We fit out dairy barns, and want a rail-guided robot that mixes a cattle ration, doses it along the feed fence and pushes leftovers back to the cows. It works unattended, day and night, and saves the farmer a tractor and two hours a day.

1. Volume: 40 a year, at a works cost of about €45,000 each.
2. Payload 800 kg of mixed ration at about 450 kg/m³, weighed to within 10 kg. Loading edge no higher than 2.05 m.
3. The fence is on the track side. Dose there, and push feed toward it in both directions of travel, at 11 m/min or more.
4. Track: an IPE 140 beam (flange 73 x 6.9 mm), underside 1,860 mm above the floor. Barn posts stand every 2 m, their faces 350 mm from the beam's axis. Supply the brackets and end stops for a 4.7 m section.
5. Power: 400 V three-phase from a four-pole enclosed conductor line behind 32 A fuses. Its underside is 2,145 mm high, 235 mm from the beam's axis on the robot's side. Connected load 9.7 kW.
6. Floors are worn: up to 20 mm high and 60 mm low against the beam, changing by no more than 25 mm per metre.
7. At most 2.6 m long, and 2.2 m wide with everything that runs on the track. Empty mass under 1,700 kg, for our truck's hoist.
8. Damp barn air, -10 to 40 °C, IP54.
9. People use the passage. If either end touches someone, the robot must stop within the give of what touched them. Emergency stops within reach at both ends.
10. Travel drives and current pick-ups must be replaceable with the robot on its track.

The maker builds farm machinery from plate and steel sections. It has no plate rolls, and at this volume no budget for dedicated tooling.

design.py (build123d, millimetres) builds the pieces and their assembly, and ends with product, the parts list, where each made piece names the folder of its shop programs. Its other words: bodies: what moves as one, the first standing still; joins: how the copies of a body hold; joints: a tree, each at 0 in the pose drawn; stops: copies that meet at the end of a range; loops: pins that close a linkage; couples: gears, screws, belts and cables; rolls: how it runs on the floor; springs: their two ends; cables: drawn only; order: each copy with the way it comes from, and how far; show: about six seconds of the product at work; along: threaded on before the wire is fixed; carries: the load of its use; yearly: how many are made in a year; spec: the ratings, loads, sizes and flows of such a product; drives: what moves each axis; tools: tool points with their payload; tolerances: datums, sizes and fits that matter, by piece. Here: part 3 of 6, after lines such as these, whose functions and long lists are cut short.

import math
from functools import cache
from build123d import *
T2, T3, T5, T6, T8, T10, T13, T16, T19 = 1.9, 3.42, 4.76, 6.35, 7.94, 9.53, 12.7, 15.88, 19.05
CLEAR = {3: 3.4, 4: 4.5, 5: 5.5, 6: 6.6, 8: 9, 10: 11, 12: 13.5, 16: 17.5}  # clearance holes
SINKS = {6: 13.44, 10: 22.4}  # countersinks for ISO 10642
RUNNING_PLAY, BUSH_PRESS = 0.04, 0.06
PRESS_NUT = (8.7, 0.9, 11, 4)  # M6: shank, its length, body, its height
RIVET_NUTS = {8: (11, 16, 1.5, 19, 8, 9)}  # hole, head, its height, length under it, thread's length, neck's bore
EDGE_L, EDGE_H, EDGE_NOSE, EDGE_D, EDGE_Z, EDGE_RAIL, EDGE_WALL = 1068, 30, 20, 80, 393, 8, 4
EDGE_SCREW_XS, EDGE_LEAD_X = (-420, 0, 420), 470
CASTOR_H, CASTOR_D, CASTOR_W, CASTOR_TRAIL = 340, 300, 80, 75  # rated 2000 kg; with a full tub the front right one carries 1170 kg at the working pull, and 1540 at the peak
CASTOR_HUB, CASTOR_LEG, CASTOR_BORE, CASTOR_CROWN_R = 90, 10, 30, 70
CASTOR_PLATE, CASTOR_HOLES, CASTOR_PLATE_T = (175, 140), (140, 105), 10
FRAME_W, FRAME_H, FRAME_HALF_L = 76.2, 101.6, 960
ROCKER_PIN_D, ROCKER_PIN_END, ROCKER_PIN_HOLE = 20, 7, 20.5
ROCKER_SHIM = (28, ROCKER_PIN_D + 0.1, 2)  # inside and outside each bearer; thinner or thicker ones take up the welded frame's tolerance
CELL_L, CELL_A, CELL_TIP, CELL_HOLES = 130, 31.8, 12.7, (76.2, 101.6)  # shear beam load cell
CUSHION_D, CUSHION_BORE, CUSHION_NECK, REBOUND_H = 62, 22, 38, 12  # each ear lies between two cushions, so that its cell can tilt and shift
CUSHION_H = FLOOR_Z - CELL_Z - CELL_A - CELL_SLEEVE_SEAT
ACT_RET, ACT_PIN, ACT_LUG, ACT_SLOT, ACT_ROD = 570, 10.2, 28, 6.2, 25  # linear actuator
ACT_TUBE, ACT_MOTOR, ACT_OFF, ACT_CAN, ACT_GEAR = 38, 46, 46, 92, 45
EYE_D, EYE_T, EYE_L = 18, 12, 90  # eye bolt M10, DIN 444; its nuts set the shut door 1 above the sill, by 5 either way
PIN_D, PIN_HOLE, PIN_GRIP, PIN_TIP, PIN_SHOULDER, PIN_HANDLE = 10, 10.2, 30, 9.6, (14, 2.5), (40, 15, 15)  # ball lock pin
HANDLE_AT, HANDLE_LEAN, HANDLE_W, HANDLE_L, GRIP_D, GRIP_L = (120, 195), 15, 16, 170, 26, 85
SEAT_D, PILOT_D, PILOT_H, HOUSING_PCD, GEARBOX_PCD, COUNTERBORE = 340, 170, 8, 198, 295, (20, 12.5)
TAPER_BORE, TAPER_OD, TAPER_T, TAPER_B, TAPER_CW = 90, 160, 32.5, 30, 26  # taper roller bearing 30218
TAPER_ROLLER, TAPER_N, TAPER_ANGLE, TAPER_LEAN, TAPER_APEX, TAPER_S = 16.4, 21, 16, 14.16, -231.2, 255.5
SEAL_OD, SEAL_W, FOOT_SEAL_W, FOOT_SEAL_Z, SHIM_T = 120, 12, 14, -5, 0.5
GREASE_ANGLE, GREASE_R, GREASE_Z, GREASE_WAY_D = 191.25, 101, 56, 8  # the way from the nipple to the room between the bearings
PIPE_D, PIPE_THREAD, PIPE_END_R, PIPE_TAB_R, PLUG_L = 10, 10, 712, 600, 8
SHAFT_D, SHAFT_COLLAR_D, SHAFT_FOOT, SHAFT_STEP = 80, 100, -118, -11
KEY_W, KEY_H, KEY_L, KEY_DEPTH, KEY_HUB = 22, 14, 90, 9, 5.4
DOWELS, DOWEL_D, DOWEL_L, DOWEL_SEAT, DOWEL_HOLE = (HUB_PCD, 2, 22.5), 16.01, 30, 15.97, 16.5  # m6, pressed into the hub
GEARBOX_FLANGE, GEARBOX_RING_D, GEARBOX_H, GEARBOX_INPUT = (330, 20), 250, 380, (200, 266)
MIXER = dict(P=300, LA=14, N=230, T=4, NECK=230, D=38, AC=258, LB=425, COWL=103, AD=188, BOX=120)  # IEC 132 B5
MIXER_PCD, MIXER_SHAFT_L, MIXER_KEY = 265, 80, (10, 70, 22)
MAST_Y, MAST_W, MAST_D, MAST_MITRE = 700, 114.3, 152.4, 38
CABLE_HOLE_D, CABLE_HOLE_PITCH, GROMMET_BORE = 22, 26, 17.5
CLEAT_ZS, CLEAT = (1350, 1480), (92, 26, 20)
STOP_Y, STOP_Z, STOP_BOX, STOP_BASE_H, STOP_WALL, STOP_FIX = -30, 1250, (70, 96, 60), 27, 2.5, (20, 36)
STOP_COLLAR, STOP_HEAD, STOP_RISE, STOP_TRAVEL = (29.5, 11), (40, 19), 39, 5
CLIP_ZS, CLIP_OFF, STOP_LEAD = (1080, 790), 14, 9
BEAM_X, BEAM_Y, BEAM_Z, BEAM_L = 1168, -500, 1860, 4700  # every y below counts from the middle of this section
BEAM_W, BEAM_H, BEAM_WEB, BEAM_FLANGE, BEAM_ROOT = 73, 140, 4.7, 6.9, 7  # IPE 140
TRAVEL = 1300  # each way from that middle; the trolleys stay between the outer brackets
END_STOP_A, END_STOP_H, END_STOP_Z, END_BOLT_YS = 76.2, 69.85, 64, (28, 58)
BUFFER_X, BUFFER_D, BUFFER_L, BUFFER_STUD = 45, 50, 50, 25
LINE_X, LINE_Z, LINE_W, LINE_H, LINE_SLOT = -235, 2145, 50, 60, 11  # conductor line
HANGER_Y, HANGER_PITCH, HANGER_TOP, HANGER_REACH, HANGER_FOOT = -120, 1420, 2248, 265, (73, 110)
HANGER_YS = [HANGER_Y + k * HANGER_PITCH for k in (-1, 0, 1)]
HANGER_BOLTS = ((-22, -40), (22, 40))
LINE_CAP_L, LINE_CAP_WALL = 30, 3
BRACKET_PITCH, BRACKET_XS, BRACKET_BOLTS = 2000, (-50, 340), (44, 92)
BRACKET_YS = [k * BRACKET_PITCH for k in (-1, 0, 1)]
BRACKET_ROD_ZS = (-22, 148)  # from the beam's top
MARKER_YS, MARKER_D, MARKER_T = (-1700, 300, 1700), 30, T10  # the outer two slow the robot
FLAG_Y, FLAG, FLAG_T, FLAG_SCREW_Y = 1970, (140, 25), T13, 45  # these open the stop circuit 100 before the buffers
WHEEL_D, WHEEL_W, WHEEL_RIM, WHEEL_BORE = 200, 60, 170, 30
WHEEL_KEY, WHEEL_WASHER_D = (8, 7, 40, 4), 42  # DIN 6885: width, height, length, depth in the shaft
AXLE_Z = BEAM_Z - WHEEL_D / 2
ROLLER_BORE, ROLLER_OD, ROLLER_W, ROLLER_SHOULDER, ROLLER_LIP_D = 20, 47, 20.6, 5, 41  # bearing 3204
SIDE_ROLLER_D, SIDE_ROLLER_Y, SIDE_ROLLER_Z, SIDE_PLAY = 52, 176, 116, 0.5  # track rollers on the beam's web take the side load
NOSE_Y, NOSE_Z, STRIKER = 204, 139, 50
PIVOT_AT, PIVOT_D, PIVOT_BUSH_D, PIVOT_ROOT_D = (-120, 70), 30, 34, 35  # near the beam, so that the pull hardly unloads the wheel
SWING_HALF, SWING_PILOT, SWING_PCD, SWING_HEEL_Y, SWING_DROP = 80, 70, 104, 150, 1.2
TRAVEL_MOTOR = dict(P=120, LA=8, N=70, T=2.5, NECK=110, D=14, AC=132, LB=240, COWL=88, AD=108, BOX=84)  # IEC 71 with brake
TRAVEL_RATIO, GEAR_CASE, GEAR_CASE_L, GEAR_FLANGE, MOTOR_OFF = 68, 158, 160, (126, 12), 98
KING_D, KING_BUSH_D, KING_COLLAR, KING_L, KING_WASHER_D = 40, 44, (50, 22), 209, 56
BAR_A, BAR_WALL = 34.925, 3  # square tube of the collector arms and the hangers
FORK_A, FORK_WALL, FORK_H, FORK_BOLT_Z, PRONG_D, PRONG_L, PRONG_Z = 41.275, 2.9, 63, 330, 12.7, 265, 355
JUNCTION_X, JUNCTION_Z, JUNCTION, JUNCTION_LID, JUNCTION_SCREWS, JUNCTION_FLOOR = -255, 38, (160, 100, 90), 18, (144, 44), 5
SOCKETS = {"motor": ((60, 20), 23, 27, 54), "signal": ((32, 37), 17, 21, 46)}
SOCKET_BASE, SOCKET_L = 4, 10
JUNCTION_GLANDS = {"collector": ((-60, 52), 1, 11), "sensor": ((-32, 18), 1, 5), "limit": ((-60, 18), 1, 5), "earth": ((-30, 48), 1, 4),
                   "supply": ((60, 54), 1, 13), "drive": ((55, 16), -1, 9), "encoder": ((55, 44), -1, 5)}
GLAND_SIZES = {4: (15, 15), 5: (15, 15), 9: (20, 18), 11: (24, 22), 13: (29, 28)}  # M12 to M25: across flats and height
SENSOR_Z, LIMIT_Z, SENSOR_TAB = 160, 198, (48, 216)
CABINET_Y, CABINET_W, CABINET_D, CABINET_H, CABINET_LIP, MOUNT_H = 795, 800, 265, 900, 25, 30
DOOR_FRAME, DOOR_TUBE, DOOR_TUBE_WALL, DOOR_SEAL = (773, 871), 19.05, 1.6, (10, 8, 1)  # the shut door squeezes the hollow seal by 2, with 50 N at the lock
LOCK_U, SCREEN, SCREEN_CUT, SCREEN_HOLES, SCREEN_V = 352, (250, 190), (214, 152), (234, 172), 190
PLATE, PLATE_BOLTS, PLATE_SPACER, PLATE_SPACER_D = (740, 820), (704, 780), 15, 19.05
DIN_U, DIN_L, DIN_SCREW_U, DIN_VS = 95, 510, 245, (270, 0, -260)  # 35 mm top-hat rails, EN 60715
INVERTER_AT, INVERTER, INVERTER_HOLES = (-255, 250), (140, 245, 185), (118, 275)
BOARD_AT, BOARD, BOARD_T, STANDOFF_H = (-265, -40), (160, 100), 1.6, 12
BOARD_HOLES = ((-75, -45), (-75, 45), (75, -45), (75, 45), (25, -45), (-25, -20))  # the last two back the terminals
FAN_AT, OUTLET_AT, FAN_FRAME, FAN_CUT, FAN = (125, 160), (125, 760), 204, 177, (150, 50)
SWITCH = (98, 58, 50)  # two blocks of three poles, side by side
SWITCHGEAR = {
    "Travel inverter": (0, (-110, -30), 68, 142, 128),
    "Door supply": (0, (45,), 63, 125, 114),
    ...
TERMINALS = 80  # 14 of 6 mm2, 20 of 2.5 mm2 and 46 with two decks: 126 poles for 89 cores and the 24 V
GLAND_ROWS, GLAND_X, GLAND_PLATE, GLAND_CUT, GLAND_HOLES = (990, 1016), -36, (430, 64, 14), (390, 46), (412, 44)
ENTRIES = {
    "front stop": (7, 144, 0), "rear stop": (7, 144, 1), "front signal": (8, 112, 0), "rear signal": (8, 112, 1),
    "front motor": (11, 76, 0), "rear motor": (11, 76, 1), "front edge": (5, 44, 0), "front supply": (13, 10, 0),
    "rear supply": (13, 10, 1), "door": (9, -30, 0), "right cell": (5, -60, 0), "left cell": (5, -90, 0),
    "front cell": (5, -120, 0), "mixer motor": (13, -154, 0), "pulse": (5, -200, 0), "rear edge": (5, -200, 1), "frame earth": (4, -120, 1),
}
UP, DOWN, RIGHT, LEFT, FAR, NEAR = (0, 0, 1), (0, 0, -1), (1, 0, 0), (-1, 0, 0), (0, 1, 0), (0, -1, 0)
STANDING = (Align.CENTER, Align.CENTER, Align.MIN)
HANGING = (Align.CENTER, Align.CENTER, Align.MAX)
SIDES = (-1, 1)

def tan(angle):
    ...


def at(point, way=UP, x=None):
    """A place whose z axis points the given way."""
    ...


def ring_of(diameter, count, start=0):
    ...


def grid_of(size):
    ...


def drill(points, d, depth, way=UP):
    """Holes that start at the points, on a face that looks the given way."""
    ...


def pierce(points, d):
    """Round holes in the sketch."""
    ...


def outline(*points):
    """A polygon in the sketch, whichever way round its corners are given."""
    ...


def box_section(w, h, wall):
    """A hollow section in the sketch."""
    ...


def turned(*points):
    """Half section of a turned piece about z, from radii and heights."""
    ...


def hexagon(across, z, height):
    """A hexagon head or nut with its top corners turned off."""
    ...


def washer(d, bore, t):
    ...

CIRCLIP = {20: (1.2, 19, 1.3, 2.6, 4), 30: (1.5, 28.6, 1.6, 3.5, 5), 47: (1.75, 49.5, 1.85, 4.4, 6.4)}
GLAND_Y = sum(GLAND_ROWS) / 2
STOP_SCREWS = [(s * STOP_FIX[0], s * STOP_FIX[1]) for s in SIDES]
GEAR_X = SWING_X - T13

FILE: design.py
DIN_SCREWS = [(DIN_U + s * DIN_SCREW_U, v) for v in DIN_VS for s in SIDES]
INVERTER_SCREWS = [(INVERTER_AT[0] + u, INVERTER_AT[1] + v) for u, v in grid_of(INVERTER_HOLES)]
BOARD_SCREWS = [(BOARD_AT[0] + u, BOARD_AT[1] + v) for u, v in BOARD_HOLES]
EARTH_AT = (-270, -335)


def make_mounting_plate():
    with BuildPart() as plate:
        with BuildSketch():
            RectangleRounded(*PLATE, 8)
            pierce(grid_of(PLATE_BOLTS), CLEAR[8] + 2)
            pierce(DIN_SCREWS + INVERTER_SCREWS, 4)
            pierce(BOARD_SCREWS, 3)
        extrude(amount=-T5)
    return plate.part


def make_weighing_and_door_board():
    with BuildPart() as board:
        with BuildSketch():
            Rectangle(*BOARD)
            pierce(BOARD_HOLES, 3.2)
        extrude(amount=BOARD_T)
    return board.part


# ---------------------------------------------------------------- bought: screws and small standard parts

HEX = {5: (8, 3.5), 6: (10, 4), 8: (13, 5.3), 10: (16, 6.4), 12: (18, 7.5), 16: (24, 10)}  # across flats, head
NUT = {5: (4.7, 6.2), 6: (5.2, 7), 8: (6.8, 9.2), 10: (8.4, 11.4), 12: (10.8, 14.4)}  # thread, with the insert
FLANGE_HEAD = {6: (10, 6.6, 14.2, 1.1), 8: (13, 8.1, 18, 1.2), 12: (16, 11.5, 26.6, 1.8)}  # across flats, head, flange, its edge
SOCKET_HEAD = {"ISO4762": {3: (5.5, 3, 2.5), 4: (7, 4, 3), 5: (8.5, 5, 4), 6: (10, 6, 5), 8: (13, 8, 6), 12: (18, 12, 10)},  # head, its height, key
               "ISO7380": {4: (7.6, 2.2, 2.5), 5: (9.5, 2.75, 3), 6: (10.5, 3.3, 4), 8: (14, 4.4, 5), 10: (17.5, 5.5, 6)},
               "ISO10642": {6: (SINKS[6], 0, 4), 10: (SINKS[10], 0, 6)}}
# Screws in the tapped holes of the running gear, the load cells, the auger's drive, the masts and the trolleys are fitted with thread lock
SCREWS = {  # standard, thread, length
    "Rear castor bolt": ("ISO4017", 12, 25), "Front castor bolt": ("ISO4017", 12, 35), "Pusher bolt": ("DIN6921", 12, 25), "Lip screw": ("DIN6921", 8, 30),
    "Cell bolt": ("ISO4017", 12, 45), "Load bolt": ("ISO4017", 12, 110), "Housing screw": ("ISO4762", 12, 30), "Bearing cover screw": ("ISO4762", 8, 30),
    "Hub bolt, thread lock": ("ISO4017", 16, 45), "Gearbox bolt": ("ISO4017", 12, 35), "Mixer motor bolt": ("DIN6921", 12, 35), "Auger bolt": ("ISO4017", 12, 35),
    "Knife bolt": ("ISO7380", 10, 30), "Cap screw, thread lock": ("DIN6921", 6, 12), "Slide screw": ("ISO10642", 6, 45), "Guard screw": ("ISO7380", 6, 10),
    "Actuator bolt": ("ISO4017", 10, 45), "Counter knife bolt": ("ISO4017", 12, 45), "Mast bolt": ("ISO4017", 16, 30), "Cleat screw": ("DIN6921", 6, 12),
    "Stop screw": ("ISO4762", 4, 8), "Clip screw": ("ISO7380", 4, 8), "Gear motor screw": ("ISO10642", 10, 30), "Wheel screw, thread lock": ("ISO4017", 10, 25),
    "King pin bolt, thread lock": ("ISO4017", 12, 25), "Fork bolt": ("ISO4017", 8, 55), "Junction screw": ("ISO4762", 5, 10), "Panel bolt": ("DIN6921", 8, 25),
    "Deck screw": ("DIN6921", 6, 12), "Edge screw": ("ISO7380", 5, 10), "Apron screw": ("ISO7380", 6, 12), "Mount screw": ("ISO7380", 8, 10),
    "Gland screw": ("ISO4762", 5, 25), "Plate bolt": ("DIN6921", 8, 16), "Switchgear screw, nylon patch": ("ISO7380", 4, 8), "Board screw": ("ISO4762", 3, 6),
    "Screen screw": ("ISO4762", 4, 8), "Hanger bolt": ("ISO4017", 8, 25), "End stop bolt": ("ISO4017", 10, 45), "Release bolt": ("ISO4017", 12, 220),
    "Marker screw, thread lock": ("ISO4017", 6, 12), "Axle bolt": ("DIN6921", 12, 25), "Lock screw": ("ISO7380", 5, 8),
    "Wing bolt": ("DIN6921", 12, 25), "Boom screw, thread lock": ("ISO4762", 6, 10), "Line cap screw": ("ISO7380", 4, 8),
}
NUTS = {"Castor nut": 12, "Knife nut": 10, "Slide nut": 6, "Actuator nut": 10, "Counter knife nut": 12, "Fork nut": 8, "Hanger nut": 8,
        "Line clip nut": 8, "End stop nut": 10, "Lip nut": 8, "Mount nut": 8, "Gland nut": 5, "Release nut": 12, "Earth nut": 6,
        "Eye nut": 10, "Bracket nut": 10, "Buffer nut": 8}
SLIDE_WASHER = (12, 6.4, 1.6)


@cache
def make_screw(name):
    standard, d, length = SCREWS[name]
    with BuildPart() as screw:
        revolve(turned((0, -length), (d / 2 - 0.1 * d, -length), (d / 2, 0.1 * d - length), (d / 2, 0), (0, 0)), Axis.Z)
        if standard == "ISO4017":
            add(hexagon(HEX[d][0], 0, HEX[d][1]))
        elif standard == "DIN6921":
            across, height, rim, edge = FLANGE_HEAD[d]
            add(hexagon(across, 0, height))
            revolve(turned((0, 0), (rim / 2, 0), (rim / 2, edge), (across / 2 - 0.5, edge + 0.22 * (rim - across)), (0, edge)), Axis.Z)
        else:
            head, height, key = SOCKET_HEAD[standard][d]
            r = head / 2
            revolve(turned(*{"ISO4762": ((0, 0), (r, 0), (r, 0.9 * height), (0.9 * r, height), (0, height)),
                             "ISO7380": ((0, 0), (r, 0), (r, 0.15 * height), (0.9 * r, 0.4 * height), (0.7 * r, 0.75 * height), (0.45 * r, height), (0, height)),
                             "ISO10642": ((0, 0), (r, 0), (0, -r))}[standard]), Axis.Z)
            with BuildSketch(Plane.XY.offset(height)):
                RegularPolygon(key / 2, 6, major_radius=False)
            extrude(amount=-0.55 * key, mode=Mode.SUBTRACT)
    return screw.part


@cache
def make_nut(name):
    d = NUTS[name]
    with BuildPart() as nut:
        add(hexagon(HEX[d][0], 0, NUT[d][0]))
        Cylinder(0.46 * HEX[d][0], NUT[d][1], align=STANDING)
        Cylinder(d / 2, NUT[d][1], align=STANDING, mode=Mode.SUBTRACT)
    return nut.part


def make_panel_nut(d):
    with BuildPart() as nut:
        add(hexagon(d + 5, 0, 5))
        Cylinder(d / 2, 5, align=STANDING, mode=Mode.SUBTRACT)
    return nut.part


def make_slide_washer():
    return washer(*SLIDE_WASHER)


@cache
def make_press_nut():
    shank, length, body, height = PRESS_NUT
    with BuildPart() as nut:
        revolve(turned((3, -length), (shank / 2, -length), (shank / 2, 0), (body / 2, 0), (body / 2, height), (3, height)), Axis.Z)
    return nut.part


@cache
def make_rivet_nut(d):
    """Drawn before its neck is folded"""
    hole, head, rise, length, threaded, neck = RIVET_NUTS[d]
    r = hole / 2 - 0.05
    with BuildPart() as nut:
        revolve(turned((d / 2, -length), (r - 0.4, -length), (r, 0.4 - length), (r, 0), (head / 2, 0), (head / 2, rise), (neck / 2, rise),
                       (neck / 2, threaded - length), (d / 2, threaded - length)), Axis.Z)
    return nut.part


def make_earth_stud():
    with BuildPart() as stud:
        revolve(turned((0, 0), (3.75, 0), (3.75, 1), (2.7, 1), (2.7, 2), (3, 2), (3, 11.4), (2.4, 12), (0, 12)), Axis.Z)
    return stud.part


def make_setting_pin():
    """Drawn with its two balls let in"""
    r, end, (shoulder, rise) = PIN_D / 2, -PIN_GRIP - PIN_TIP, PIN_SHOULDER
    with BuildPart() as pin:
        revolve(turned((0, end), (r - 1.5, end), (r, end + 1.5), (r, 0), (shoulder / 2, 0), (shoulder / 2, rise), (r, rise), (r, rise + 7), (0, rise + 7)), Axis.Z)
    return pin.part


def make_setting_pin_handle():
    length, width, height = PIN_HANDLE
    with BuildPart() as handle:
        with BuildSketch(Plane.XY.offset(PIN_SHOULDER[1])):
            SlotOverall(length, width, rotation=90)
        extrude(amount=height)
        with Locations((0, 0, PIN_SHOULDER[1])):
            Cylinder(4, height + 4, align=STANDING)  # release button
            Cylinder(PIN_D / 2, 7, align=STANDING, mode=Mode.SUBTRACT)
    return handle.part


def make_o_ring(bore, cord):
    with BuildPart() as ring:
        Torus((bore + cord) / 2, cord / 2)
    return ring.part


def make_bearing_shim():
    return washer(TAPER_BORE + 20, TAPER_BORE + 0.1, SHIM_T)


def make_rocker_shim():
    return washer(*ROCKER_SHIM)


def make_auger_dowel():
    r, lead = DOWEL_D / 2, DOWEL_D / 10
    with BuildPart() as dowel:
        revolve(turned((0, 0), (r - lead, 0), (r, lead), (r, DOWEL_L - lead), (r - lead, DOWEL_L), (0, DOWEL_L)), Axis.Z)
    return dowel.part


def make_bracket_rod():
    with BuildPart() as rod:
        Cylinder(5, BRACKET_ROD_ZS[1] - BRACKET_ROD_ZS[0], align=STANDING)
        chamfer(rod.edges().filter_by(GeomType.CIRCLE), 1)
    return rod.part


def make_actuator_eye():
    """The origin is in its eye."""
    with BuildPart() as bolt:
        Cylinder(5, EYE_L, align=STANDING)
        chamfer(bolt.edges().group_by(Axis.Z)[-1], 1)
        with Locations(at((0, 0, 0), FAR)):
            Cylinder(EYE_D / 2, EYE_T)
            Cylinder(ACT_PIN / 2, EYE_T, mode=Mode.SUBTRACT)
    return bolt.part


PIPE_L = PIPE_END_R - SEAT_D / 2


def make_grease_pipe():
    """The origin is at the rim of the gearbox seat."""
    with BuildPart() as pipe:
        with Locations((0, 0, -PIPE_THREAD)):
            Cylinder(PIPE_D / 2, PIPE_L + PIPE_THREAD, align=STANDING)
        chamfer(pipe.edges().group_by(Axis.Z)[0], 0.8)
        add(hexagon(PIPE_D + 1, PIPE_L - 12, 12))
        drill([(0, 0, PIPE_L)], 5, PIPE_L + PIPE_THREAD)
        drill([(0, 0, PIPE_L)], 6, 9)
    return pipe.part


def make_grease_nipple():
    """M6, DIN 71412 A."""
    with BuildPart() as nipple:
        revolve(turned((0, -5.5), (2.4, -5.5), (3, -4.9), (3, 3), (2.45, 4.4), (2.45, 5.8), (3.25, 6.8), (3.25, 7.9), (1.6, 10.5), (0, 10.5)), Axis.Z)
        add(hexagon(7, 0, 3))
        drill([(0, 0, -5.5)], 2.5, 8.5, DOWN)
    return nipple.part


def make_grease_plug():
    with BuildPart() as plug:
        Cylinder(GREASE_WAY_D / 2, PLUG_L, align=HANGING)
        chamfer(plug.edges().group_by(Axis.Z)[0], 0.6)
        with BuildSketch():
            RegularPolygon(2, 6, major_radius=False)
        extrude(amount=-4, mode=Mode.SUBTRACT)
    return plug.part


@cache
def make_circlip(d):
    t, root, _, back, lug = CIRCLIP[d]
    way = math.copysign(1, d - root)  # a shaft's ring stands outward, a bore's inward
    eyes = [(s * 0.85 * lug, -math.sqrt((root / 2 + way * lug / 2) ** 2 - (0.85 * lug) ** 2)) for s in SIDES]
    with BuildPart() as ring:
        with BuildSketch():
            Circle(max(root / 2, root / 2 + way * back))
            pierce([(0, 0)], min(root, root + 2 * way * back))
            with Locations(*eyes):
                Circle(lug / 2 - 0.05)
            with Locations((0, -root / 2)):
                Rectangle(0.8 * lug, 3 * lug, mode=Mode.SUBTRACT)
            pierce(eyes, 0.45 * lug)
        extrude(amount=t)
    return ring.part


def flanged_bush(bore, d, length, rim, t):
    """A flanged bush; the flange's underside lies on z = 0."""
    with BuildPart() as bush:
        revolve(turned((bore / 2, t - length), (d / 2 - 0.3, t - length), (d / 2, t - length + 0.6), (d / 2, 0), (rim / 2, 0), (rim / 2, t), (bore / 2 + 0.6, t), (bore / 2, t - 0.6)), Axis.Z)
    return bush.part


def make_rocker_bush():
    return flanged_bush(ROCKER_PIN_D, ROCKER_PIN_D + 3 + BUSH_PRESS, 11.5, 30, 1.5)


def make_swing_bush():
    return flanged_bush(PIVOT_D, PIVOT_BUSH_D + BUSH_PRESS, 16, 42, 2)


def make_king_pin_bush():
    return flanged_bush(KING_D, KING_BUSH_D + BUSH_PRESS, 26, 53, 2)


def make_grommet():
    return flanged_bush(GROMMET_BORE, CABLE_HOLE_D + 0.4, 7, CABLE_HOLE_PITCH - 0.5, 2)


def tube_plug(w, h, wall):
    """Its lip lies on the tube's end at z = 0."""
    with BuildPart() as plug:
        with BuildSketch():
            RectangleRounded(w, h, 2 * wall)
        extrude(amount=3)
        chamfer(plug.edges().group_by(Axis.Z)[-1], 1)
        with BuildSketch():
            box_section(w - 2 * wall + 0.4, h - 2 * wall + 0.4, wall / 2)
        extrude(amount=-12)
    return plug.part


def make_rail_plug():
    return tube_plug(FRAME_W, FRAME_H, T5)


def make_rail_edge_guard():
    """An open plug, where the cables leave the right rail."""
    with BuildPart() as guard:
        add(make_rail_plug())
        with BuildSketch():
            RectangleRounded(FRAME_W - 3 * T5 + 0.4, FRAME_H - 3 * T5 + 0.4, T5 / 2)
        extrude(amount=3, mode=Mode.SUBTRACT)
    return guard.part


def make_bar_plug():
    return tube_plug(BAR_A, BAR_A, BAR_WALL)


def make_key(width, height, length):
    with BuildPart() as key:
        with BuildSketch():
            SlotOverall(length, width)
        extrude(amount=height)
    return key.part


def make_taper_outer_ring():
    with BuildPart() as ring:
        race = lambda z: 0.04 + (z - TAPER_APEX) * tan(TAPER_ANGLE)
        revolve(turned((race(0), 0), (TAPER_OD / 2 - 2, 0), (TAPER_OD / 2, 2), (TAPER_OD / 2, TAPER_CW), (race(TAPER_CW), TAPER_CW)), Axis.Z)
    return ring.part


def make_taper_inner_ring():
    half, long = TAPER_ANGLE - TAPER_LEAN, 0.68 * TAPER_B
    low, high = TAPER_T - 0.87 * TAPER_B, TAPER_T - 0.19 * TAPER_B
    r_low, r_high = [(z - TAPER_APEX) * tan(TAPER_LEAN - half) + 0.3 for z in (low, high)]
    with BuildPart() as ring:
        revolve(turned((TAPER_BORE / 2, TAPER_T - TAPER_B), (r_low + 2, TAPER_T - TAPER_B), (r_low + 2, low), (r_low, low), (r_high, high),
                       (r_high + 0.35 * TAPER_ROLLER, high), (r_high + 0.35 * TAPER_ROLLER, TAPER_T), (TAPER_BORE / 2 + 2, TAPER_T), (TAPER_BORE / 2, TAPER_T - 2)), Axis.Z)
        with Locations(*[Rot(0, 0, 360 * k / TAPER_N) * Pos(0, 0, TAPER_APEX) * Rot(0, TAPER_LEAN, 0) * Pos(0, 0, TAPER_S) for k in range(TAPER_N)]):
            Cone((TAPER_S - long / 2) * tan(half), (TAPER_S + long / 2) * tan(half), long)
    return ring.part


def lip_seal(d, width):
    """Its open side looks up."""
    r, lip = d / 2 + 0.15, SHAFT_COLLAR_D / 2 - 0.3  # both are drawn into what they press on
    with BuildPart() as seal:
        revolve(turned((lip + 2, 0), (r - 0.8, 0), (r, 0.8), (r, width), (r - 2.5, width), (r - 2.5, 2.5), (lip + 3.5, 2.5), (lip + 3.5, 10), (lip, 10), (lip, 8)), Axis.Z)
    return seal.part

def make_shaft_seal():
    return lip_seal(SEAL_OD, SEAL_W)


def make_foot_seal():
    return lip_seal(TAPER_OD, FOOT_SEAL_W)


def make_roller_bearing_inner():
    with BuildPart() as ring:
        add(washer(30, ROLLER_BORE, ROLLER_W))
        chamfer(ring.edges().filter_by(GeomType.CIRCLE).group_by(SortBy.RADIUS)[0], 0.6)
    return ring.part


def outer_ring(d):
    with BuildPart() as ring:
        add(washer(d, 39, ROLLER_W))
        chamfer(ring.edges().filter_by(GeomType.CIRCLE).group_by(SortBy.RADIUS)[-1], 0.6)
        with Locations((0, 0, 1)):
            add(washer(40, 30.1, ROLLER_W - 2))  # balls and seals
    return ring.part


def make_roller_bearing_outer():
    return outer_ring(ROLLER_OD)


def make_side_roller():
    return outer_ring(SIDE_ROLLER_D)


def make_cell_cushion():
    bore, r, neck, top = CUSHION_BORE / 2, CUSHION_D / 2, CUSHION_NECK / 2, CUSHION_H + T10 - 0.5
    with BuildPart() as cushion:
        revolve(turned((bore, 0), (r, 0), (r, CUSHION_H), (neck, CUSHION_H), (neck, top - 2), (neck - 2, top), (bore, top)), Axis.Z)
    return cushion.part


def make_rebound_ring():
    return washer(CUSHION_D, CUSHION_BORE, REBOUND_H)


def make_buffer_foot():
    with BuildPart() as foot:
        revolve(turned((0, -BUFFER_STUD), (3, -BUFFER_STUD), (4, 1 - BUFFER_STUD), (4, 0), (BUFFER_D / 2, 0), (BUFFER_D / 2, 3), (0, 3)), Axis.Z)
    return foot.part


def make_buffer():
    with BuildPart() as buffer:
        with Locations((0, 0, BUFFER_L)):
            Cylinder(BUFFER_D / 2, BUFFER_L - 3, align=HANGING)
        fillet(buffer.edges().group_by(Axis.Z)[-1], 5)
    return buffer.part


def make_mount_foot():
    with BuildPart() as foot:
        revolve(turned((0, -23), (3, -23), (4, -22), (4, 0), (19.7, 0), (19.7, 2), (0, 2)), Axis.Z)
    return foot.part


def make_mount_rubber():
    with BuildPart() as rubber:
        revolve(turned((0, 2), (20, 2), (20, MOUNT_H - 2), (6.3, MOUNT_H - 2), (6.3, MOUNT_H - 9), (0, MOUNT_H - 9)), Axis.Z)
    return rubber.part


def make_mount_head():
    with BuildPart() as head:
        revolve(turned((0, MOUNT_H - 9), (6.25, MOUNT_H - 9), (6.25, MOUNT_H - 2), (19.7, MOUNT_H - 2), (19.7, MOUNT_H), (4, MOUNT_H), (4, MOUNT_H - 8), (0, MOUNT_H - 8)), Axis.Z)
    return head.part


def make_grip():
    r = GRIP_D / 2
    with BuildPart() as grip:
        revolve(turned((0, 0), (r - 1, 0), (r, GRIP_L - 20), (r - 0.5, GRIP_L - 4), (r - 5, GRIP_L), (0, GRIP_L)), Axis.Z)
        Box(T13 - 0.5, HANDLE_W - 0.5, GRIP_L - 5, align=STANDING, mode=Mode.SUBTRACT)
    return grip.part


# ---------------------------------------------------------------- bought: wheels and load cells

CASTOR_AXLE = (0, CASTOR_TRAIL, CASTOR_D / 2 - CASTOR_H)


def make_castor_plate():
    with BuildPart() as plate:
        with BuildSketch():
            RectangleRounded(*CASTOR_PLATE, 10)
            pierce(grid_of(CASTOR_HOLES), 14)
        extrude(amount=-CASTOR_PLATE_T)
        revolve(turned((0, 0), (58, 0), (58, -23), (15, -23), (15, -33.1), (24, -33.1), (24, -37), (0, -37)), Axis.Z)  # swivel head and king bolt
    return plate.part


def make_castor_fork():
    _, y, z = CASTOR_AXLE
    outside = CASTOR_HUB / 2 + CASTOR_LEG
    with BuildPart() as fork:
        with BuildSketch(Plane.XY.offset(-23.05)):
            Circle(CASTOR_CROWN_R)
            pierce([(0, 0)], 30.1)
        extrude(amount=-10)
        for s in SIDES:
            with BuildSketch(Plane.YZ.offset(s * outside)):
                outline((-40, -30), (y - 28, z - 11), (y + 30, z), (y + 10, -90), (40, -30))
                with Locations((y, z)):
                    Circle(30.2)
            extrude(amount=-s * CASTOR_LEG)
            with Locations(at((s * outside, y, z), (s, 0, 0))):
                add(hexagon(30, 0, 12))
        with Locations(at(CASTOR_AXLE, RIGHT)):
            Cylinder(CASTOR_BORE / 2 - 0.05, 2 * outside)
    return fork.part


def wheel_centre(rim, width, hub, bore):
    r, half = rim / 2, width / 2
    section = [(bore / 2, hub / 2), (bore, hub / 2), (bore + 3, 6), (r - 10, 6), (r - 8, half), (r, half)]
    with BuildPart() as centre:
        revolve(turned(*section, *[(x, -z) for x, z in section[::-1]]), Axis.Z)
    return centre.part


def tread(d, rim, width):
    with BuildPart() as tyre:
        Cylinder(d / 2, width)
        fillet(tyre.edges().filter_by(GeomType.CIRCLE), 4)
        Cylinder(rim / 2, width, mode=Mode.SUBTRACT)
    return tyre.part


def make_castor_wheel():
    return wheel_centre(CASTOR_D - 30, CASTOR_W, CASTOR_HUB - 0.2, CASTOR_BORE)


def make_castor_tyre():
    return tread(CASTOR_D, CASTOR_D - 30, CASTOR_W)


def make_drive_wheel():
    with BuildPart() as wheel:
        add(wheel_centre(WHEEL_RIM, WHEEL_W, WHEEL_W, WHEEL_BORE))
        Box(WHEEL_KEY[0], WHEEL_BORE / 2 + 3.3, WHEEL_W, align=(Align.CENTER, Align.MIN, Align.CENTER), mode=Mode.SUBTRACT)
    return wheel.part


def make_drive_tyre():
    return tread(WHEEL_D, WHEEL_RIM, WHEEL_W)


def make_load_cell():
    with BuildPart() as cell:
        with Locations((CELL_L / 2 - CELL_TIP, 0, 0)):
            Box(CELL_L, CELL_A, CELL_A, align=STANDING)
        drill([(0, 0, CELL_A)], 12, CELL_A)
        drill([(x, 0, CELL_A) for x in CELL_HOLES], CLEAR[12], CELL_A)
        for s in SIDES:
            drill([(38, s * CELL_A / 2, CELL_A / 2)], 22, 4, (0, s, 0))  # sealed pockets of the strain gauges
        with Locations(at((CELL_L - CELL_TIP, 0, CELL_A / 2), RIGHT)):
            Cylinder(6, 8, align=STANDING)
    return cell.part


# ---------------------------------------------------------------- bought: motors, gearboxes and the actuator

def motor_box_z(m):
    return -0.19 * m["AC"] - m["LA"] - 0.62 * m["BOX"]


def motor_housing(m, bolt_circle=None):
    """An IEC frame with its stator: the flange's face lies on z = 0 and the terminal box looks to +y."""
    size, front, back = m["AC"], -0.19 * m["AC"] - m["LA"], m["COWL"] - m["LB"]
    with BuildPart() as housing:
        with BuildSketch(Plane.XY.offset(front)):
            Circle(0.44 * size)
            with PolarLocations(0.45 * size, 24):
                Rectangle(0.1 * size, 0.02 * size)
        extrude(amount=back - front)
        revolve(turned((0, m["T"]), (m["N"] / 2, m["T"]), (m["N"] / 2, 0), (m["P"] / 2, 0), (m["P"] / 2, -m["LA"]), (m["NECK"] / 2, -m["LA"]), (m["NECK"] / 2, front),
                       (0.48 * size, front), (0.48 * size, front - 0.12 * size), (0, front - 0.12 * size)), Axis.Z)
        with Locations((0, m["AD"] - 1, motor_box_z(m))):
            Box(m["BOX"], m["AD"] - 0.4 * size, m["BOX"], align=(Align.CENTER, Align.MAX, Align.CENTER))
        with Locations((0, m["AD"] - 4, motor_box_z(m))):
            Box(m["BOX"] + 4, 8, m["BOX"] + 4)
        drill([(u, m["AD"], motor_box_z(m) + v) for u, v in grid_of((m["BOX"] - 10, m["BOX"] - 10))], 6, 1, FAR)
        if bolt_circle:
            drill([(x, y, 0) for x, y in ring_of(bolt_circle, 4, 45)], 15, m["LA"])
        Cylinder(m["D"] / 2 + 0.1, 3 * m["LB"], mode=Mode.SUBTRACT)
        drill([(0, 0, front - 10)], 0.56 * size + 0.8, front - back - 25)  # the rotor's room
    return housing.part


def motor_cowl(m):
    size = m["AC"]
    with BuildPart() as cowl:
        with Locations((0, 0, -m["LB"])):
            Cylinder(size / 2, m["COWL"], align=STANDING)
        fillet(cowl.edges().group_by(Axis.Z)[0], 0.07 * size)
        offset(amount=-3, openings=cowl.faces().sort_by(Axis.Z)[-1])
        with BuildSketch(Plane.XY.offset(-m["LB"])):
            for k in (0.37, 0.29, 0.21, 0.13):
                Circle(size * (k + 0.024))
                Circle(size * (k - 0.024), mode=Mode.SUBTRACT)
            with PolarLocations(0, 4, angular_range=180):
                Rectangle(size, 0.035 * size, mode=Mode.SUBTRACT)
        extrude(amount=4, mode=Mode.SUBTRACT)  # air grille
    return cowl.part


def motor_rotor(m, reach):
    size, front, back, r = m["AC"], -0.19 * m["AC"] - m["LA"] - 11, m["COWL"] - m["LB"] + 16, m["D"] / 2
    with BuildPart() as rotor:
        revolve(turned((0, reach), (r - 1, reach), (r, reach - 1), (r, front), (0.28 * size, front), (0.28 * size, back), (r, back), (r, 0.1 * size - m["LB"]), (0, 0.1 * size - m["LB"])), Axis.Z)
        with Locations((0, 0, 0.2 * size - m["LB"])):
            Cylinder(0.1 * size, 0.16 * size)
            with PolarLocations(0.22 * size, 7):
                Box(0.28 * size, 3, 0.16 * size)  # fan
    return rotor.part


def make_mixer_motor():
    return motor_housing(MIXER, MIXER_PCD)


def make_mixer_cowl():
    return motor_cowl(MIXER)


def make_mixer_rotor():
    width, length, top = MIXER_KEY
    with BuildPart() as rotor:
        add(motor_rotor(MIXER, MIXER_SHAFT_L))
        with Locations((0, top / 2, MIXER_SHAFT_L / 2)):
            Box(width, top, length)
    return rotor.part


# The mixer gearbox: the origin is on its flange and the motor lies toward +y
GEARBOX_PORT = at((0, GEARBOX_INPUT[0], -GEARBOX_INPUT[1]), FAR, UP)
CROWN_Z = 32 - GEARBOX_INPUT[1]
PULSE_Z = -112


def make_mixer_gearbox():
    (flange_d, flange_t), ring, (reach, _) = GEARBOX_FLANGE, GEARBOX_RING_D / 2, GEARBOX_INPUT
    with BuildPart() as case:
        revolve(turned((0, 5), (PILOT_D / 2 - 0.03, 5), (PILOT_D / 2 - 0.03, 0), (flange_d / 2, 0), (flange_d / 2, -flange_t), (ring - 10, -flange_t), (ring - 10, -70), (ring, -70),
                       (ring, -160), (ring - 12, -160), (ring - 12, 40 - GEARBOX_H), (ring - 50, -GEARBOX_H), (0, -GEARBOX_H)), Axis.Z)
        with Locations(GEARBOX_PORT):
            Cylinder(MIXER["P"] / 2, 24, align=HANGING)
            with Locations((0, 0, -24)):
                Cone(80, 122, reach - 124, align=HANGING)
            Cylinder(80, reach, align=HANGING)
            Cylinder(MIXER["N"] / 2, 5, align=HANGING, mode=Mode.SUBTRACT)
            Cylinder(32.05, reach, align=HANGING, mode=Mode.SUBTRACT)
            with Locations((0, 0, -55)):
                Cylinder(45.05, 50.1, mode=Mode.SUBTRACT)  # the input's bearings
            with PolarLocations(MIXER_PCD / 2, 4, 45):
                Cylinder(6, 24, align=HANGING, mode=Mode.SUBTRACT)
        revolve(turned((0, 5), (60.05, 5), (60.05, -79.9), (101, -79.9), (101, -150.1), (85, -150.1), (85, CROWN_Z - 90), (0, CROWN_Z - 90)), Axis.Z, mode=Mode.SUBTRACT)
        drill([(x, y, 0) for x, y in ring_of(GEARBOX_PCD, 8, 22.5)], CLEAR[12], flange_t)
        drill([(-ring, 0, PULSE_Z)], 12, 25, LEFT)
    return case.part


def make_mixer_gearbox_output():
    """Hollow shaft, planet carrier and crown wheel as one, without their teeth"""
    with BuildPart() as output:
        revolve(turned((0, 3), (60, 3), (60, -80), (98, -80), (98, -150), (30, -150), (30, CROWN_Z + 22), (80, CROWN_Z + 22), (80, CROWN_Z + 0.2), (0, CROWN_Z + 0.2)), Axis.Z)
        depth = 3 - SHAFT_FOOT - T19 + 4
        drill([(0, 0, 3)], SHAFT_D, depth)
        with Locations((0, 0, 3)):
            Box(SHAFT_D + 2 * KEY_HUB, KEY_W, depth, align=HANGING, mode=Mode.SUBTRACT)
    return output.part


def make_mixer_gearbox_input():
    """Built in the motor's frame."""
    width, _, top = MIXER_KEY
    with BuildPart() as pinion:
        revolve(turned((0, 8), (32, 8), (32, 30), (45, 30), (45, 80), (32, 80), (32, 160), (26, 168), (0, 168)), Axis.Z)
        Cylinder(MIXER["D"] / 2, MIXER_SHAFT_L + 2, align=STANDING, mode=Mode.SUBTRACT)
        Box(width, top + 0.3, MIXER_SHAFT_L, align=(Align.CENTER, Align.MIN, Align.MIN), mode=Mode.SUBTRACT)
    return pinion.part


# The travel gear motor: the origin is on its flange, z is the output's axis and x runs along the beam
GEAR_PORT = at((-GEAR_CASE / 2, 0, -MOTOR_OFF), RIGHT, NEAR)
PINION_D, PINION_REACH = 24, 48


def make_travel_gearbox():
    (flange_d, flange_t), back = GEAR_FLANGE, -GEAR_FLANGE[1] - GEAR_CASE_L
    with BuildPart() as case:
        with BuildSketch(Plane.XY.offset(-flange_t)):
            RectangleRounded(GEAR_CASE, GEAR_CASE, 16)
        extrude(amount=12 - GEAR_CASE_L)
        fillet(case.edges().group_by(Axis.Z)[0], 6)
        revolve(turned((0, 4), (SWING_PILOT / 2, 4), (SWING_PILOT / 2, 0), (flange_d / 2, 0), (flange_d / 2, back + 6), (40, back + 6), (40, back), (0, back)), Axis.Z)
        drill([(0, 0, 4)], 38.1, 150)
        drill([(0, 0, -36)], 136, 100)
        drill([(x, y, 0) for x, y in ring_of(SWING_PCD, 4, 45)], 10, 18)
        with Locations(GEAR_PORT):
            Cylinder(TRAVEL_MOTOR["N"] / 2, 3, align=STANDING, mode=Mode.SUBTRACT)
            Cylinder(PINION_D / 2 + 1, PINION_REACH, align=STANDING, mode=Mode.SUBTRACT)
    return case.part


def make_travel_output():
    """Output shaft and bevel wheel, without its teeth"""
    shoulder, crown = -GEAR_X - WHEEL_W / 2, PINION_D / 2 + 1 - MOTOR_OFF
    end = shoulder + WHEEL_W - 2
    with BuildPart() as shaft:
        revolve(turned((0, -145.9), (19, -145.9), (19, crown), (62, crown), (62, crown + 16), (24, crown + 16), (24, -36.1), (19, -36.1), (19, shoulder),
                       (WHEEL_BORE / 2, shoulder), (WHEEL_BORE / 2, end - 1), (WHEEL_BORE / 2 - 1, end), (0, end)), Axis.Z)
        with Locations(at((0, WHEEL_BORE / 2 - WHEEL_KEY[3], -GEAR_X), FAR, UP)):
            add(make_key(*WHEEL_KEY[:3]), mode=Mode.SUBTRACT)
        drill([(0, 0, end)], 10, 22)
    return shaft.part


def make_travel_motor():
    return motor_housing(TRAVEL_MOTOR)


def make_travel_cowl():
    return motor_cowl(TRAVEL_MOTOR)


def make_travel_rotor():
    with BuildPart() as rotor:
        add(motor_rotor(TRAVEL_MOTOR, PINION_REACH))
        with Locations((0, 0, PINION_REACH)):
            Cylinder(PINION_D / 2, 28, align=HANGING)
    return rotor.part


BRAKE_Z, BRAKE_L, ENCODER_L = TRAVEL_MOTOR["COWL"] - TRAVEL_MOTOR["LB"], 32, 12


def make_travel_brake():
    with BuildPart() as brake:
        bore = TRAVEL_MOTOR["D"] / 2 + 0.1
        revolve(turned((bore, 0), (38, 0), (38, -6), (30, -6), (30, -9), (38, -9), (38, -BRAKE_L), (bore, -BRAKE_L)), Axis.Z)
    return brake.part


def make_travel_encoder():
    return washer(52, TRAVEL_MOTOR["D"] + 0.2, ENCODER_L)


def make_actuator_housing():
    """The origin is on the rear pin and the rod points to +z."""
    low, top = ACT_LUG / 2 + 4, ACT_RET - ACT_ROD / 2 - ACT_PIN / 2 - 4
    with BuildPart() as housing:
        with BuildSketch(Plane.XY.offset(low)):
            with Locations((-ACT_OFF / 2, 0)):
                SlotCenterToCenter(ACT_OFF, ACT_MOTOR + 6)
        extrude(amount=ACT_GEAR)
        fillet(housing.edges().group_by(Axis.Z)[0] + housing.edges().group_by(Axis.Z)[-1], 2.5)
        Box(ACT_LUG, ACT_LUG, low + 2, align=STANDING)
        with Locations(at((0, 0, 0), FAR)):
            Cylinder(ACT_LUG / 2, ACT_LUG)
            Cylinder(ACT_PIN / 2, ACT_LUG, mode=Mode.SUBTRACT)
        with Locations((0, 0, -2)):
            Box(2 * ACT_LUG, EYE_T + 0.4, ACT_LUG, mode=Mode.SUBTRACT)
        with Locations((-ACT_OFF, 0, low)):
            Cylinder(7, 10, align=HANGING)  # cable gland
        tube, bore, foot = ACT_TUBE / 2, ACT_ROD / 2 + 0.15, low + ACT_GEAR
        revolve(turned((bore, foot - 1), (tube, foot - 1), (tube, top - 14), (tube + 1.5, top - 14), (tube + 1.5, top), (bore, top)), Axis.Z)
    return housing.part


def make_actuator_motor():
    with BuildPart() as motor:
        with Locations((-ACT_OFF, 0, ACT_LUG / 2 + 4 + ACT_GEAR)):
            Cylinder(ACT_MOTOR / 2 - 2, ACT_CAN, align=STANDING)
        fillet(motor.edges().group_by(Axis.Z)[-1], 3)
    return motor.part


def make_actuator_rod():
    with BuildPart() as rod:
        with Locations((0, 0, ACT_RET + ACT_ROD / 2)):
            Cylinder(ACT_ROD / 2, ACT_RET + ACT_ROD / 2 - ACT_LUG / 2 - 4 - ACT_GEAR, align=HANGING)
        chamfer(rod.edges().group_by(Axis.Z)[-1], 2)
        drill([(0, ACT_ROD / 2, ACT_RET)], ACT_PIN, ACT_ROD, FAR)
        with Locations((0, 0, ACT_RET + 2)):
            Box(2 * ACT_ROD, ACT_SLOT, ACT_ROD, mode=Mode.SUBTRACT)
    return rod.part


# ---------------------------------------------------------------- bought: track and current collectors

END_STOP_Y = MAST_Y + NOSE_Y + T6 + TRAVEL + BUFFER_L
MARKER_Z, FLAG_Z = AXLE_Z + SENSOR_Z - BEAM_Z, AXLE_Z + LIMIT_Z - BEAM_Z
WEB_SCREWS = [(y, MARKER_Z) for y in MARKER_YS] + [(end * FLAG_Y + s * FLAG_SCREW_Y, FLAG_Z) for end in SIDES for s in SIDES]


def make_guide_beam():
    """One section of the barn's track; the origin is under its middle."""
    x, web = BEAM_W / 2, BEAM_WEB / 2
    half = [(x, 0), (x, BEAM_FLANGE), (web, BEAM_FLANGE), (web, BEAM_H - BEAM_FLANGE), (x, BEAM_H - BEAM_FLANGE), (x, BEAM_H)]
    with BuildPart() as beam:
        with BuildSketch(Plane.XZ) as section:
            outline(*half, *[(-a, b) for a, b in half[::-1]])
            fillet(section.vertices().filter_by(lambda v: abs(v.X) < BEAM_WEB), BEAM_ROOT)
        extrude(amount=BEAM_L / 2, both=True)
        drill([(a, y + b, BEAM_H) for y in HANGER_YS for a, b in HANGER_BOLTS], CLEAR[8], BEAM_FLANGE)
        drill([(web, s * (END_STOP_Y + y), END_STOP_Z) for s in SIDES for y in END_BOLT_YS], CLEAR[10], BEAM_WEB, RIGHT)
        drill([(a, y + b, BEAM_H) for y in BRACKET_YS for a, b in grid_of(BRACKET_BOLTS)], CLEAR[10], BEAM_FLANGE)
        drill([(web, y, z) for y, z in WEB_SCREWS], CLEAR[6], BEAM_WEB, RIGHT)
    return beam.part


LINE_WALL, COPPER, COPPER_ZS = 4, (2, 12), (22, 42)
LINE_CAP_Y = (LINE_CAP_L - BEAM_L) / 2


def make_conductor_housing():
    with BuildPart() as housing:
        with BuildSketch(Plane.XZ):
            with Locations((0, LINE_H / 2)):
                RectangleRounded(LINE_W, LINE_H, 3)
                Rectangle(LINE_W - 2 * LINE_WALL, LINE_H - 2 * LINE_WALL, mode=Mode.SUBTRACT)
            Rectangle(LINE_SLOT, 3 * LINE_WALL, mode=Mode.SUBTRACT)
        extrude(amount=BEAM_L / 2, both=True)
        drill([(0, LINE_CAP_Y, LINE_H)], 4, LINE_WALL)
    return housing.part


def make_line_end_cap():
    """It shuts the end of the line that has no feed; the origin is under its screw."""
    with BuildPart() as cap:
        with BuildSketch(Plane.XZ.offset(-LINE_CAP_L / 2)):
            with Locations((0, LINE_H / 2)):
                RectangleRounded(LINE_W + 2 * LINE_CAP_WALL, LINE_H + 2 * LINE_CAP_WALL, 3 + LINE_CAP_WALL)
        extrude(amount=LINE_CAP_L + LINE_CAP_WALL)
        offset(amount=-LINE_CAP_WALL, openings=cap.faces().sort_by(Axis.Y)[-1])
        drill([(0, 0, LINE_H + LINE_CAP_WALL)], CLEAR[4], LINE_CAP_WALL)
    return cap.part


def make_conductor_strip():
    with BuildPart() as strip:
        Box(COPPER[0], BEAM_L, COPPER[1])
    return strip.part


def make_mains_terminal_box():
    """The line's end feed; the barn's supply enters by the gland on top."""
    with BuildPart() as box:
        with Locations(at((0, 0, LINE_H / 2), FAR, RIGHT)):
            Box(LINE_W + 30, LINE_H + 30, 110, align=STANDING)
        fillet(box.edges(), 4)
        with Locations((0, 70, LINE_H + 15)):
            add(hexagon(36, 0, 8))
            Cylinder(15, 28, align=STANDING)
    return box.part


def make_line_clip():
    top = HANGER_TOP - BAR_A - LINE_Z
    with BuildPart() as clip:
        with BuildSketch(Plane.XZ):
            outline((-LINE_W / 2 - 3, -3), (LINE_W / 2 + 3, -3), (LINE_W / 2 + 3, top), (-LINE_W / 2 - 3, top))
            with Locations((0, LINE_H / 2)):
                Rectangle(LINE_W, LINE_H, mode=Mode.SUBTRACT)
            Rectangle(LINE_W - 16, 8, mode=Mode.SUBTRACT)
        extrude(amount=15, both=True)
        with Locations((0, 0, top)):
            Cylinder(4, BAR_A + 16, align=STANDING)
    return clip.part


PRONG_Y = (FORK_A + PRONG_D) / 2
TOW_Z, TOW_BLOCK, FORK_DROP = AXLE_Z + PRONG_Z - LINE_Z, (36, 40, 38), 35


def make_current_collector():
    """It runs inside the conductor line on wheels above and below. Its tow block stands free between the fork's prongs, so that it follows the line;
    with the fork's bolt drawn, the fork drops down its post and the collector slides out at the line's capped end."""
    with BuildPart() as collector:
        with Locations((0, 0, TOW_Z)):
            Box(*TOW_BLOCK)
            Box(LINE_SLOT - 3, TOW_BLOCK[1], 12 - TOW_Z, align=STANDING)
        with Locations((0, 0, 10)):
            Box(16, 180, 40, align=STANDING)
        with Locations(*[(0, 0, z) for z in COPPER_ZS]):
            Box(LINE_W - 2 * LINE_WALL - 2 * COPPER[0] - 0.04, 40, 8)  # brushes
        with Locations(*[at((0, s * 70, z), RIGHT) for s in SIDES for z in (LINE_WALL + 10.05, LINE_H - LINE_WALL - 10.05)]):
            Cylinder(10, 32)
    return collector.part


# ---------------------------------------------------------------- bought: electrics

def box_shell(z, height):
    """A part of the junction box, with the wells of the fixing screws, which lie outside the seal."""
    with BuildPart() as shell:
        with BuildSketch(Plane.XY.offset(z)):
            RectangleRounded(*JUNCTION[:2], 6)
            pierce(grid_of(JUNCTION_SCREWS), 10)
        extrude(amount=height)
    return shell.part


def on_box(place, side=1):
    """A place on the top or the underside of the junction box, looking outward."""
    return at((place[0], side * JUNCTION[1] / 2, place[1]), (0, side, 0))


def make_junction_box():
    """A wall inside parts the 400 V terminals from the signals."""
    with BuildPart() as box:
        add(box_shell(0, JUNCTION[2] - JUNCTION_LID))
        with Locations(*grid_of(JUNCTION_SCREWS)):
            add(washer(11, CLEAR[5], JUNCTION_FLOOR))
        for place, d, plug_d, _ in SOCKETS.values():
            with Locations(on_box(place)):
                Cylinder(plug_d / 2, SOCKET_BASE, align=STANDING)
                Cylinder(d / 2, SOCKET_BASE + SOCKET_L, align=STANDING)
        for place, side, d in JUNCTION_GLANDS.values():
            across_flats, height = GLAND_SIZES[d]
            with Locations(on_box(place, side)):
                add(hexagon(across_flats, 0, height))
                Cylinder(d / 2 + 0.3, height, align=STANDING, mode=Mode.SUBTRACT)
    return box.part


def make_junction_lid():
    with BuildPart() as lid:
        add(box_shell(JUNCTION[2] - JUNCTION_LID, JUNCTION_LID))
        fillet(lid.faces().sort_by(Axis.Z)[-1].outer_wire().edges(), 2)
        drill([(x, y, JUNCTION[2]) for x, y in grid_of((JUNCTION[0] - 18, JUNCTION[1] - 18))], 8, 2)  # its captive screws
    return lid.part


def make_plug(kind):
    """A keyed round plug with its coupling nut."""
    _, thread_d, d, length = SOCKETS[kind]
    r, bore = d / 2, CABLE_D[kind] / 2 + 0.3
    with BuildPart() as plug:
        revolve(turned((thread_d / 2, 0), (r, 0), (r, 18), (r - 1.5, 18), (r - 1.5, length - 4), (r - 3.5, length), (bore, length), (bore, length - 8),
                       (0, length - 8), (0, SOCKET_L + 1), (thread_d / 2, SOCKET_L + 1)), Axis.Z)
    return plug.part


def make_inductive_sensor():
    """M12; its face lies on z = 0."""
    with BuildPart() as sensor:
        revolve(turned((0, 0), (6, 0), (6, 52), (4, 52), (4, 60), (0, 60)), Axis.Z)
    return sensor.part


MAST_LANES = {"signal": -24, "motor": -3, "supply": 22}  # where the cables stand in a mast, from its middle
CABLE_D = {"signal": 8, "motor": 11, "supply": 13}


def make_cable_cleat():
    """Along x from the mast's inner wall. Its two halves are screwed together on the cables before these go into the mast"""
    with BuildPart() as cleat:
        Box(*CLEAT, align=(Align.MIN, Align.CENTER, Align.CENTER))
        for kind, x in MAST_LANES.items():
            drill([(x + MAST_W / 2 - T5, 0, CLEAT[2] / 2)], CABLE_D[kind], CLEAT[2])
        drill([(0, 0, 0)], 6, 12, LEFT)
    return cleat.part


def make_cable_clip(d):
    with BuildPart() as clip:
        with BuildSketch(Plane.XZ):
            with Locations((0, STOP_LEAD)):
                Circle(d / 2 + 2.5)
            outline((-3, 0), (-3, 5), (3, 5), (3, 2), (CLIP_OFF + 6, 2), (CLIP_OFF + 6, 0))
            pierce([(0, STOP_LEAD)], d + 0.6)
        extrude(amount=6, both=True)
        drill([(CLIP_OFF, 0, 2)], CLEAR[4], 2)
    return clip.part


def make_emergency_stop_base():
    with BuildPart() as base:
        with BuildSketch():
            RectangleRounded(*STOP_BOX[:2], 5)
        extrude(amount=STOP_BASE_H)
        offset(amount=-STOP_WALL, openings=base.faces().sort_by(Axis.Z)[-1])
        drill([(x, y, STOP_WALL) for x, y in STOP_SCREWS], CLEAR[4], STOP_WALL)
        with Locations(at((0, -STOP_BOX[1] / 2, STOP_LEAD), NEAR)):
            Cylinder(7.5, 14, align=STANDING)  # cable gland
        drill([(0, -STOP_BOX[1] / 2 - 14, STOP_LEAD)], 7.6, 14 + STOP_WALL, NEAR)
    return base.part


def make_emergency_stop_lid():
    with BuildPart() as lid:
        with BuildSketch(Plane.XY.offset(STOP_BASE_H)):
            RectangleRounded(*STOP_BOX[:2], 5)
        extrude(amount=STOP_BOX[2] - STOP_BASE_H)
        offset(amount=-STOP_WALL, openings=lid.faces().sort_by(Axis.Z)[0])
        with Locations((0, 0, STOP_BOX[2])):
            Cylinder(STOP_COLLAR[0] / 2, STOP_COLLAR[1], align=STANDING)
            Box(30, 44, 42, align=HANGING)  # two contact blocks
        drill([(0, 0, STOP_BOX[2] + STOP_COLLAR[1])], 18.3, STOP_TRAVEL + 10)
        drill([(x, y, STOP_BOX[2]) for x, y in grid_of((STOP_BOX[0] - 13, STOP_BOX[1] - 13))], 6, 1.5)
    return lid.part


def make_emergency_stop_button():
    (d, height), top = STOP_HEAD, STOP_BOX[2] + STOP_RISE
    with BuildPart() as button:
        with Locations((0, 0, top)):
            Cylinder(d / 2, height, align=HANGING)
            fillet(button.edges().group_by(Axis.Z)[-1], height / 2)
            Cylinder(9, STOP_RISE - STOP_COLLAR[1] + 10, align=HANGING)
    return button.part


def make_safety_edge_rail():
    with BuildPart() as strip:
        Box(EDGE_L, EDGE_H - 6, EDGE_RAIL, align=STANDING)
        drill([(x, 0, 0) for x in EDGE_SCREW_XS], 5, EDGE_RAIL, DOWN)
    return strip.part


def make_safety_edge():
    """A hollow rubber profile with a contact strip in its nose."""
    with BuildPart() as edge:
        with BuildSketch(Plane.YZ) as section:
            outline((-EDGE_H / 2, EDGE_RAIL), (EDGE_H / 2, EDGE_RAIL), (EDGE_NOSE / 2, EDGE_D), (-EDGE_NOSE / 2, EDGE_D))
            fillet(section.vertices().group_by(Axis.Y)[-1], EDGE_NOSE / 2 - 1)
            offset(amount=-EDGE_WALL, mode=Mode.SUBTRACT)
        extrude(amount=EDGE_L / 2, both=True)
    return edge.part


# Everything from here to the places is in the cabinet

def make_din_rail():
    half = [(13.5, 0), (13.5, 6.5), (17.5, 6.5), (17.5, 7.5), (12.5, 7.5), (12.5, 1)]
    with BuildPart() as rail_35:
        with BuildSketch(Plane.YZ):
            outline(*half, *[(-a, b) for a, b in half[::-1]])
        extrude(amount=DIN_L / 2, both=True)
        drill([(s * DIN_SCREW_U, 0, 1) for s in SIDES], CLEAR[4], 1)
    return rail_35.part


def make_switchgear(name):
    """A module that clips over the flanges of a top-hat rail, with a row of terminals above and below."""
    _, _, width, height, depth = SWITCHGEAR[name]
    top, shoulder = height / 2, depth - min(22, depth / 5)
    half = [(17.5, 7.5), (17.5, 6.5), (16.8, 6.5), (17.6, 4), (top, 4), (top, shoulder), (top - 16, shoulder), (top - 16, depth)]
    poles, screw = (TERMINALS, 3.5) if name == "Terminal row" else (int(width / 17), 6)
    with BuildPart() as module:
        with BuildSketch(Plane.YZ):
            outline(*half, *[(-a, b) for a, b in half[::-1]])
        extrude(amount=width / 2, both=True)
        drill([(width * ((k + 0.5) / poles - 0.5), s * (top - 8), shoulder) for k in range(poles) for s in SIDES], screw, 5)
        with Locations((0, 0, depth)):
            if "breaker" in name:
                Box(width - 6, 8, 8, align=STANDING)  # toggle
            else:
                Box(width - 10, (height - 32) / 2, 1.5, align=HANGING, mode=Mode.SUBTRACT)  # display or label
    return module.part


def make_mixer_inverter():
    width, height, depth = INVERTER
    with BuildPart() as inverter:
        Box(width, height, depth, align=STANDING)
        with Locations(*[(12 * k, 0, 6) for k in range(-5, 6)]):
            Box(7, height, 42, align=STANDING, mode=Mode.SUBTRACT)  # heat sink
        Box(width, INVERTER_HOLES[1] + 16, 3, align=STANDING)
        drill([(x, y, 3) for x, y in grid_of(INVERTER_HOLES)], CLEAR[4], 3)
        with Locations((0, 50, depth)):
            Box(70, 80, 6, align=STANDING)  # keypad
    return inverter.part


def louvred_filter():
    """It snaps into the cabinet's wall; the louvres look to +z."""
    body, frame = FAN_CUT - 1, FAN_FRAME
    with BuildPart() as grille:
        with BuildSketch():
            RectangleRounded(frame, frame, 6)
        extrude(amount=6)
        Box(body, body, 20, align=HANGING)
        with Locations(*[(s * body / 2, 0, -T2) for s in SIDES]):
            Box(2.2, 30, 3, align=HANGING)  # catches
        with Locations(*[(0, 12 * k, 0) for k in range(-6, 7)]):
            Box(body - 14, 7, 60, mode=Mode.SUBTRACT)
    return grille.part


def make_exit_filter():
    return louvred_filter()


def make_filter_fan():
    with BuildPart() as fan:
        add(louvred_filter())
        with BuildSketch(Plane.XY.offset(-20)):
            Rectangle(FAN[0], FAN[0])
            pierce([(0, 0)], FAN[0] - 6)
            Circle(32)
            with PolarLocations(50, 7):
                Rectangle(46, 20)
        extrude(amount=-FAN[1])
    return fan.part


def make_standoff():
    with BuildPart() as standoff:
        add(hexagon(5.5, 0, STANDOFF_H))
        Cylinder(1.5, 6, align=HANGING)
        drill([(0, 0, STANDOFF_H)], 3, 7)
    return standoff.part


def make_earth_lug():
    with BuildPart() as lug:
        with BuildSketch():
            with Locations((6, 0)):
                SlotOverall(26, 13)
            pierce([(0, 0)], 6.4)
        extrude(amount=1)
        with Locations(at((12, 0, 4), RIGHT)):
            Cylinder(3.8, 12, align=STANDING)
    return lug.part


def make_gland_plate():
    with BuildPart() as plate:
        with BuildSketch():
            RectangleRounded(*GLAND_PLATE[:2], 8)
            pierce(grid_of(GLAND_HOLES), CLEAR[5])
            for d, x, row in ENTRIES.values():
                pierce([(x - GLAND_X, GLAND_ROWS[row] - GLAND_Y)], d + 0.6)
        extrude(amount=GLAND_PLATE[2])
    return plate.part


def make_main_switch_plate():
    with BuildPart() as plate:
        with BuildSketch():
            RectangleRounded(64, 64, 4)
        extrude(amount=6)
        Cylinder(11, 14, align=HANGING)
    return plate.part


def make_main_switch_knob():
    with BuildPart() as knob:
        with BuildSketch(Plane.XY.offset(6)):
            Circle(24)
        extrude(amount=8)
        with BuildSketch(Plane.XY.offset(14)):
            SlotOverall(48, 12, rotation=90)
        extrude(amount=18)
    return knob.part


def make_main_switch():
    with BuildPart() as switch:
        with Locations((0, 0, -T2)):
            Box(*SWITCH, align=HANGING)
        drill([(0, 0, -T2)], 22, 15)
    return switch.part


def make_beacon_base():
    with BuildPart() as base:
        revolve(turned((0, -14), (11, -14), (11, 0), (36, 0), (36, 44), (0, 44)), Axis.Z)
    return base.part


def make_beacon_lens():
    with BuildPart() as lens:
        with Locations((0, 0, 44)):
            Cylinder(34, 62, align=STANDING)
        fillet(lens.edges().group_by(Axis.Z)[-1], 18)
    return lens.part


def make_antenna():
    with BuildPart() as antenna:
        revolve(turned((0, -14), (6, -14), (6, 0), (18, 0), (16, 16), (8, 22), (6, 110), (0, 112)), Axis.Z)
    return antenna.part


def make_touch_panel():
    with BuildPart() as panel:
        with BuildSketch():
            RectangleRounded(*SCREEN, 8)
        extrude(amount=10)
        Box(SCREEN_CUT[0] - 4, SCREEN_CUT[1] - 4, 40, align=HANGING)
        with Locations((0, 0, 10)):
            Box(*SCREEN_CUT, 2, align=HANGING, mode=Mode.SUBTRACT)
        drill([(x, y, 0) for x, y in grid_of(SCREEN_HOLES)], 4, 8, DOWN)
    return panel.part


def make_touch_glass():
    with BuildPart() as glass:
        with Locations((0, 0, 10)):
            Box(SCREEN_CUT[0] - 3, SCREEN_CUT[1] - 3, 2, align=HANGING)
    return glass.part


def make_door_seal():
    width, height, wall = DOOR_SEAL
    with BuildPart() as seal:
        for inset, mode in ((0, Mode.ADD), (wall, Mode.SUBTRACT)):
            with BuildSketch(Plane.XY.offset(-T2 - DOOR_TUBE - inset)):
                Rectangle(*[size + width - 2 * inset for size in DOOR_FRAME])
                Rectangle(*[size - width + 2 * inset for size in DOOR_FRAME], mode=Mode.SUBTRACT)
            extrude(amount=2 * inset - height, mode=mode)
    return seal.part
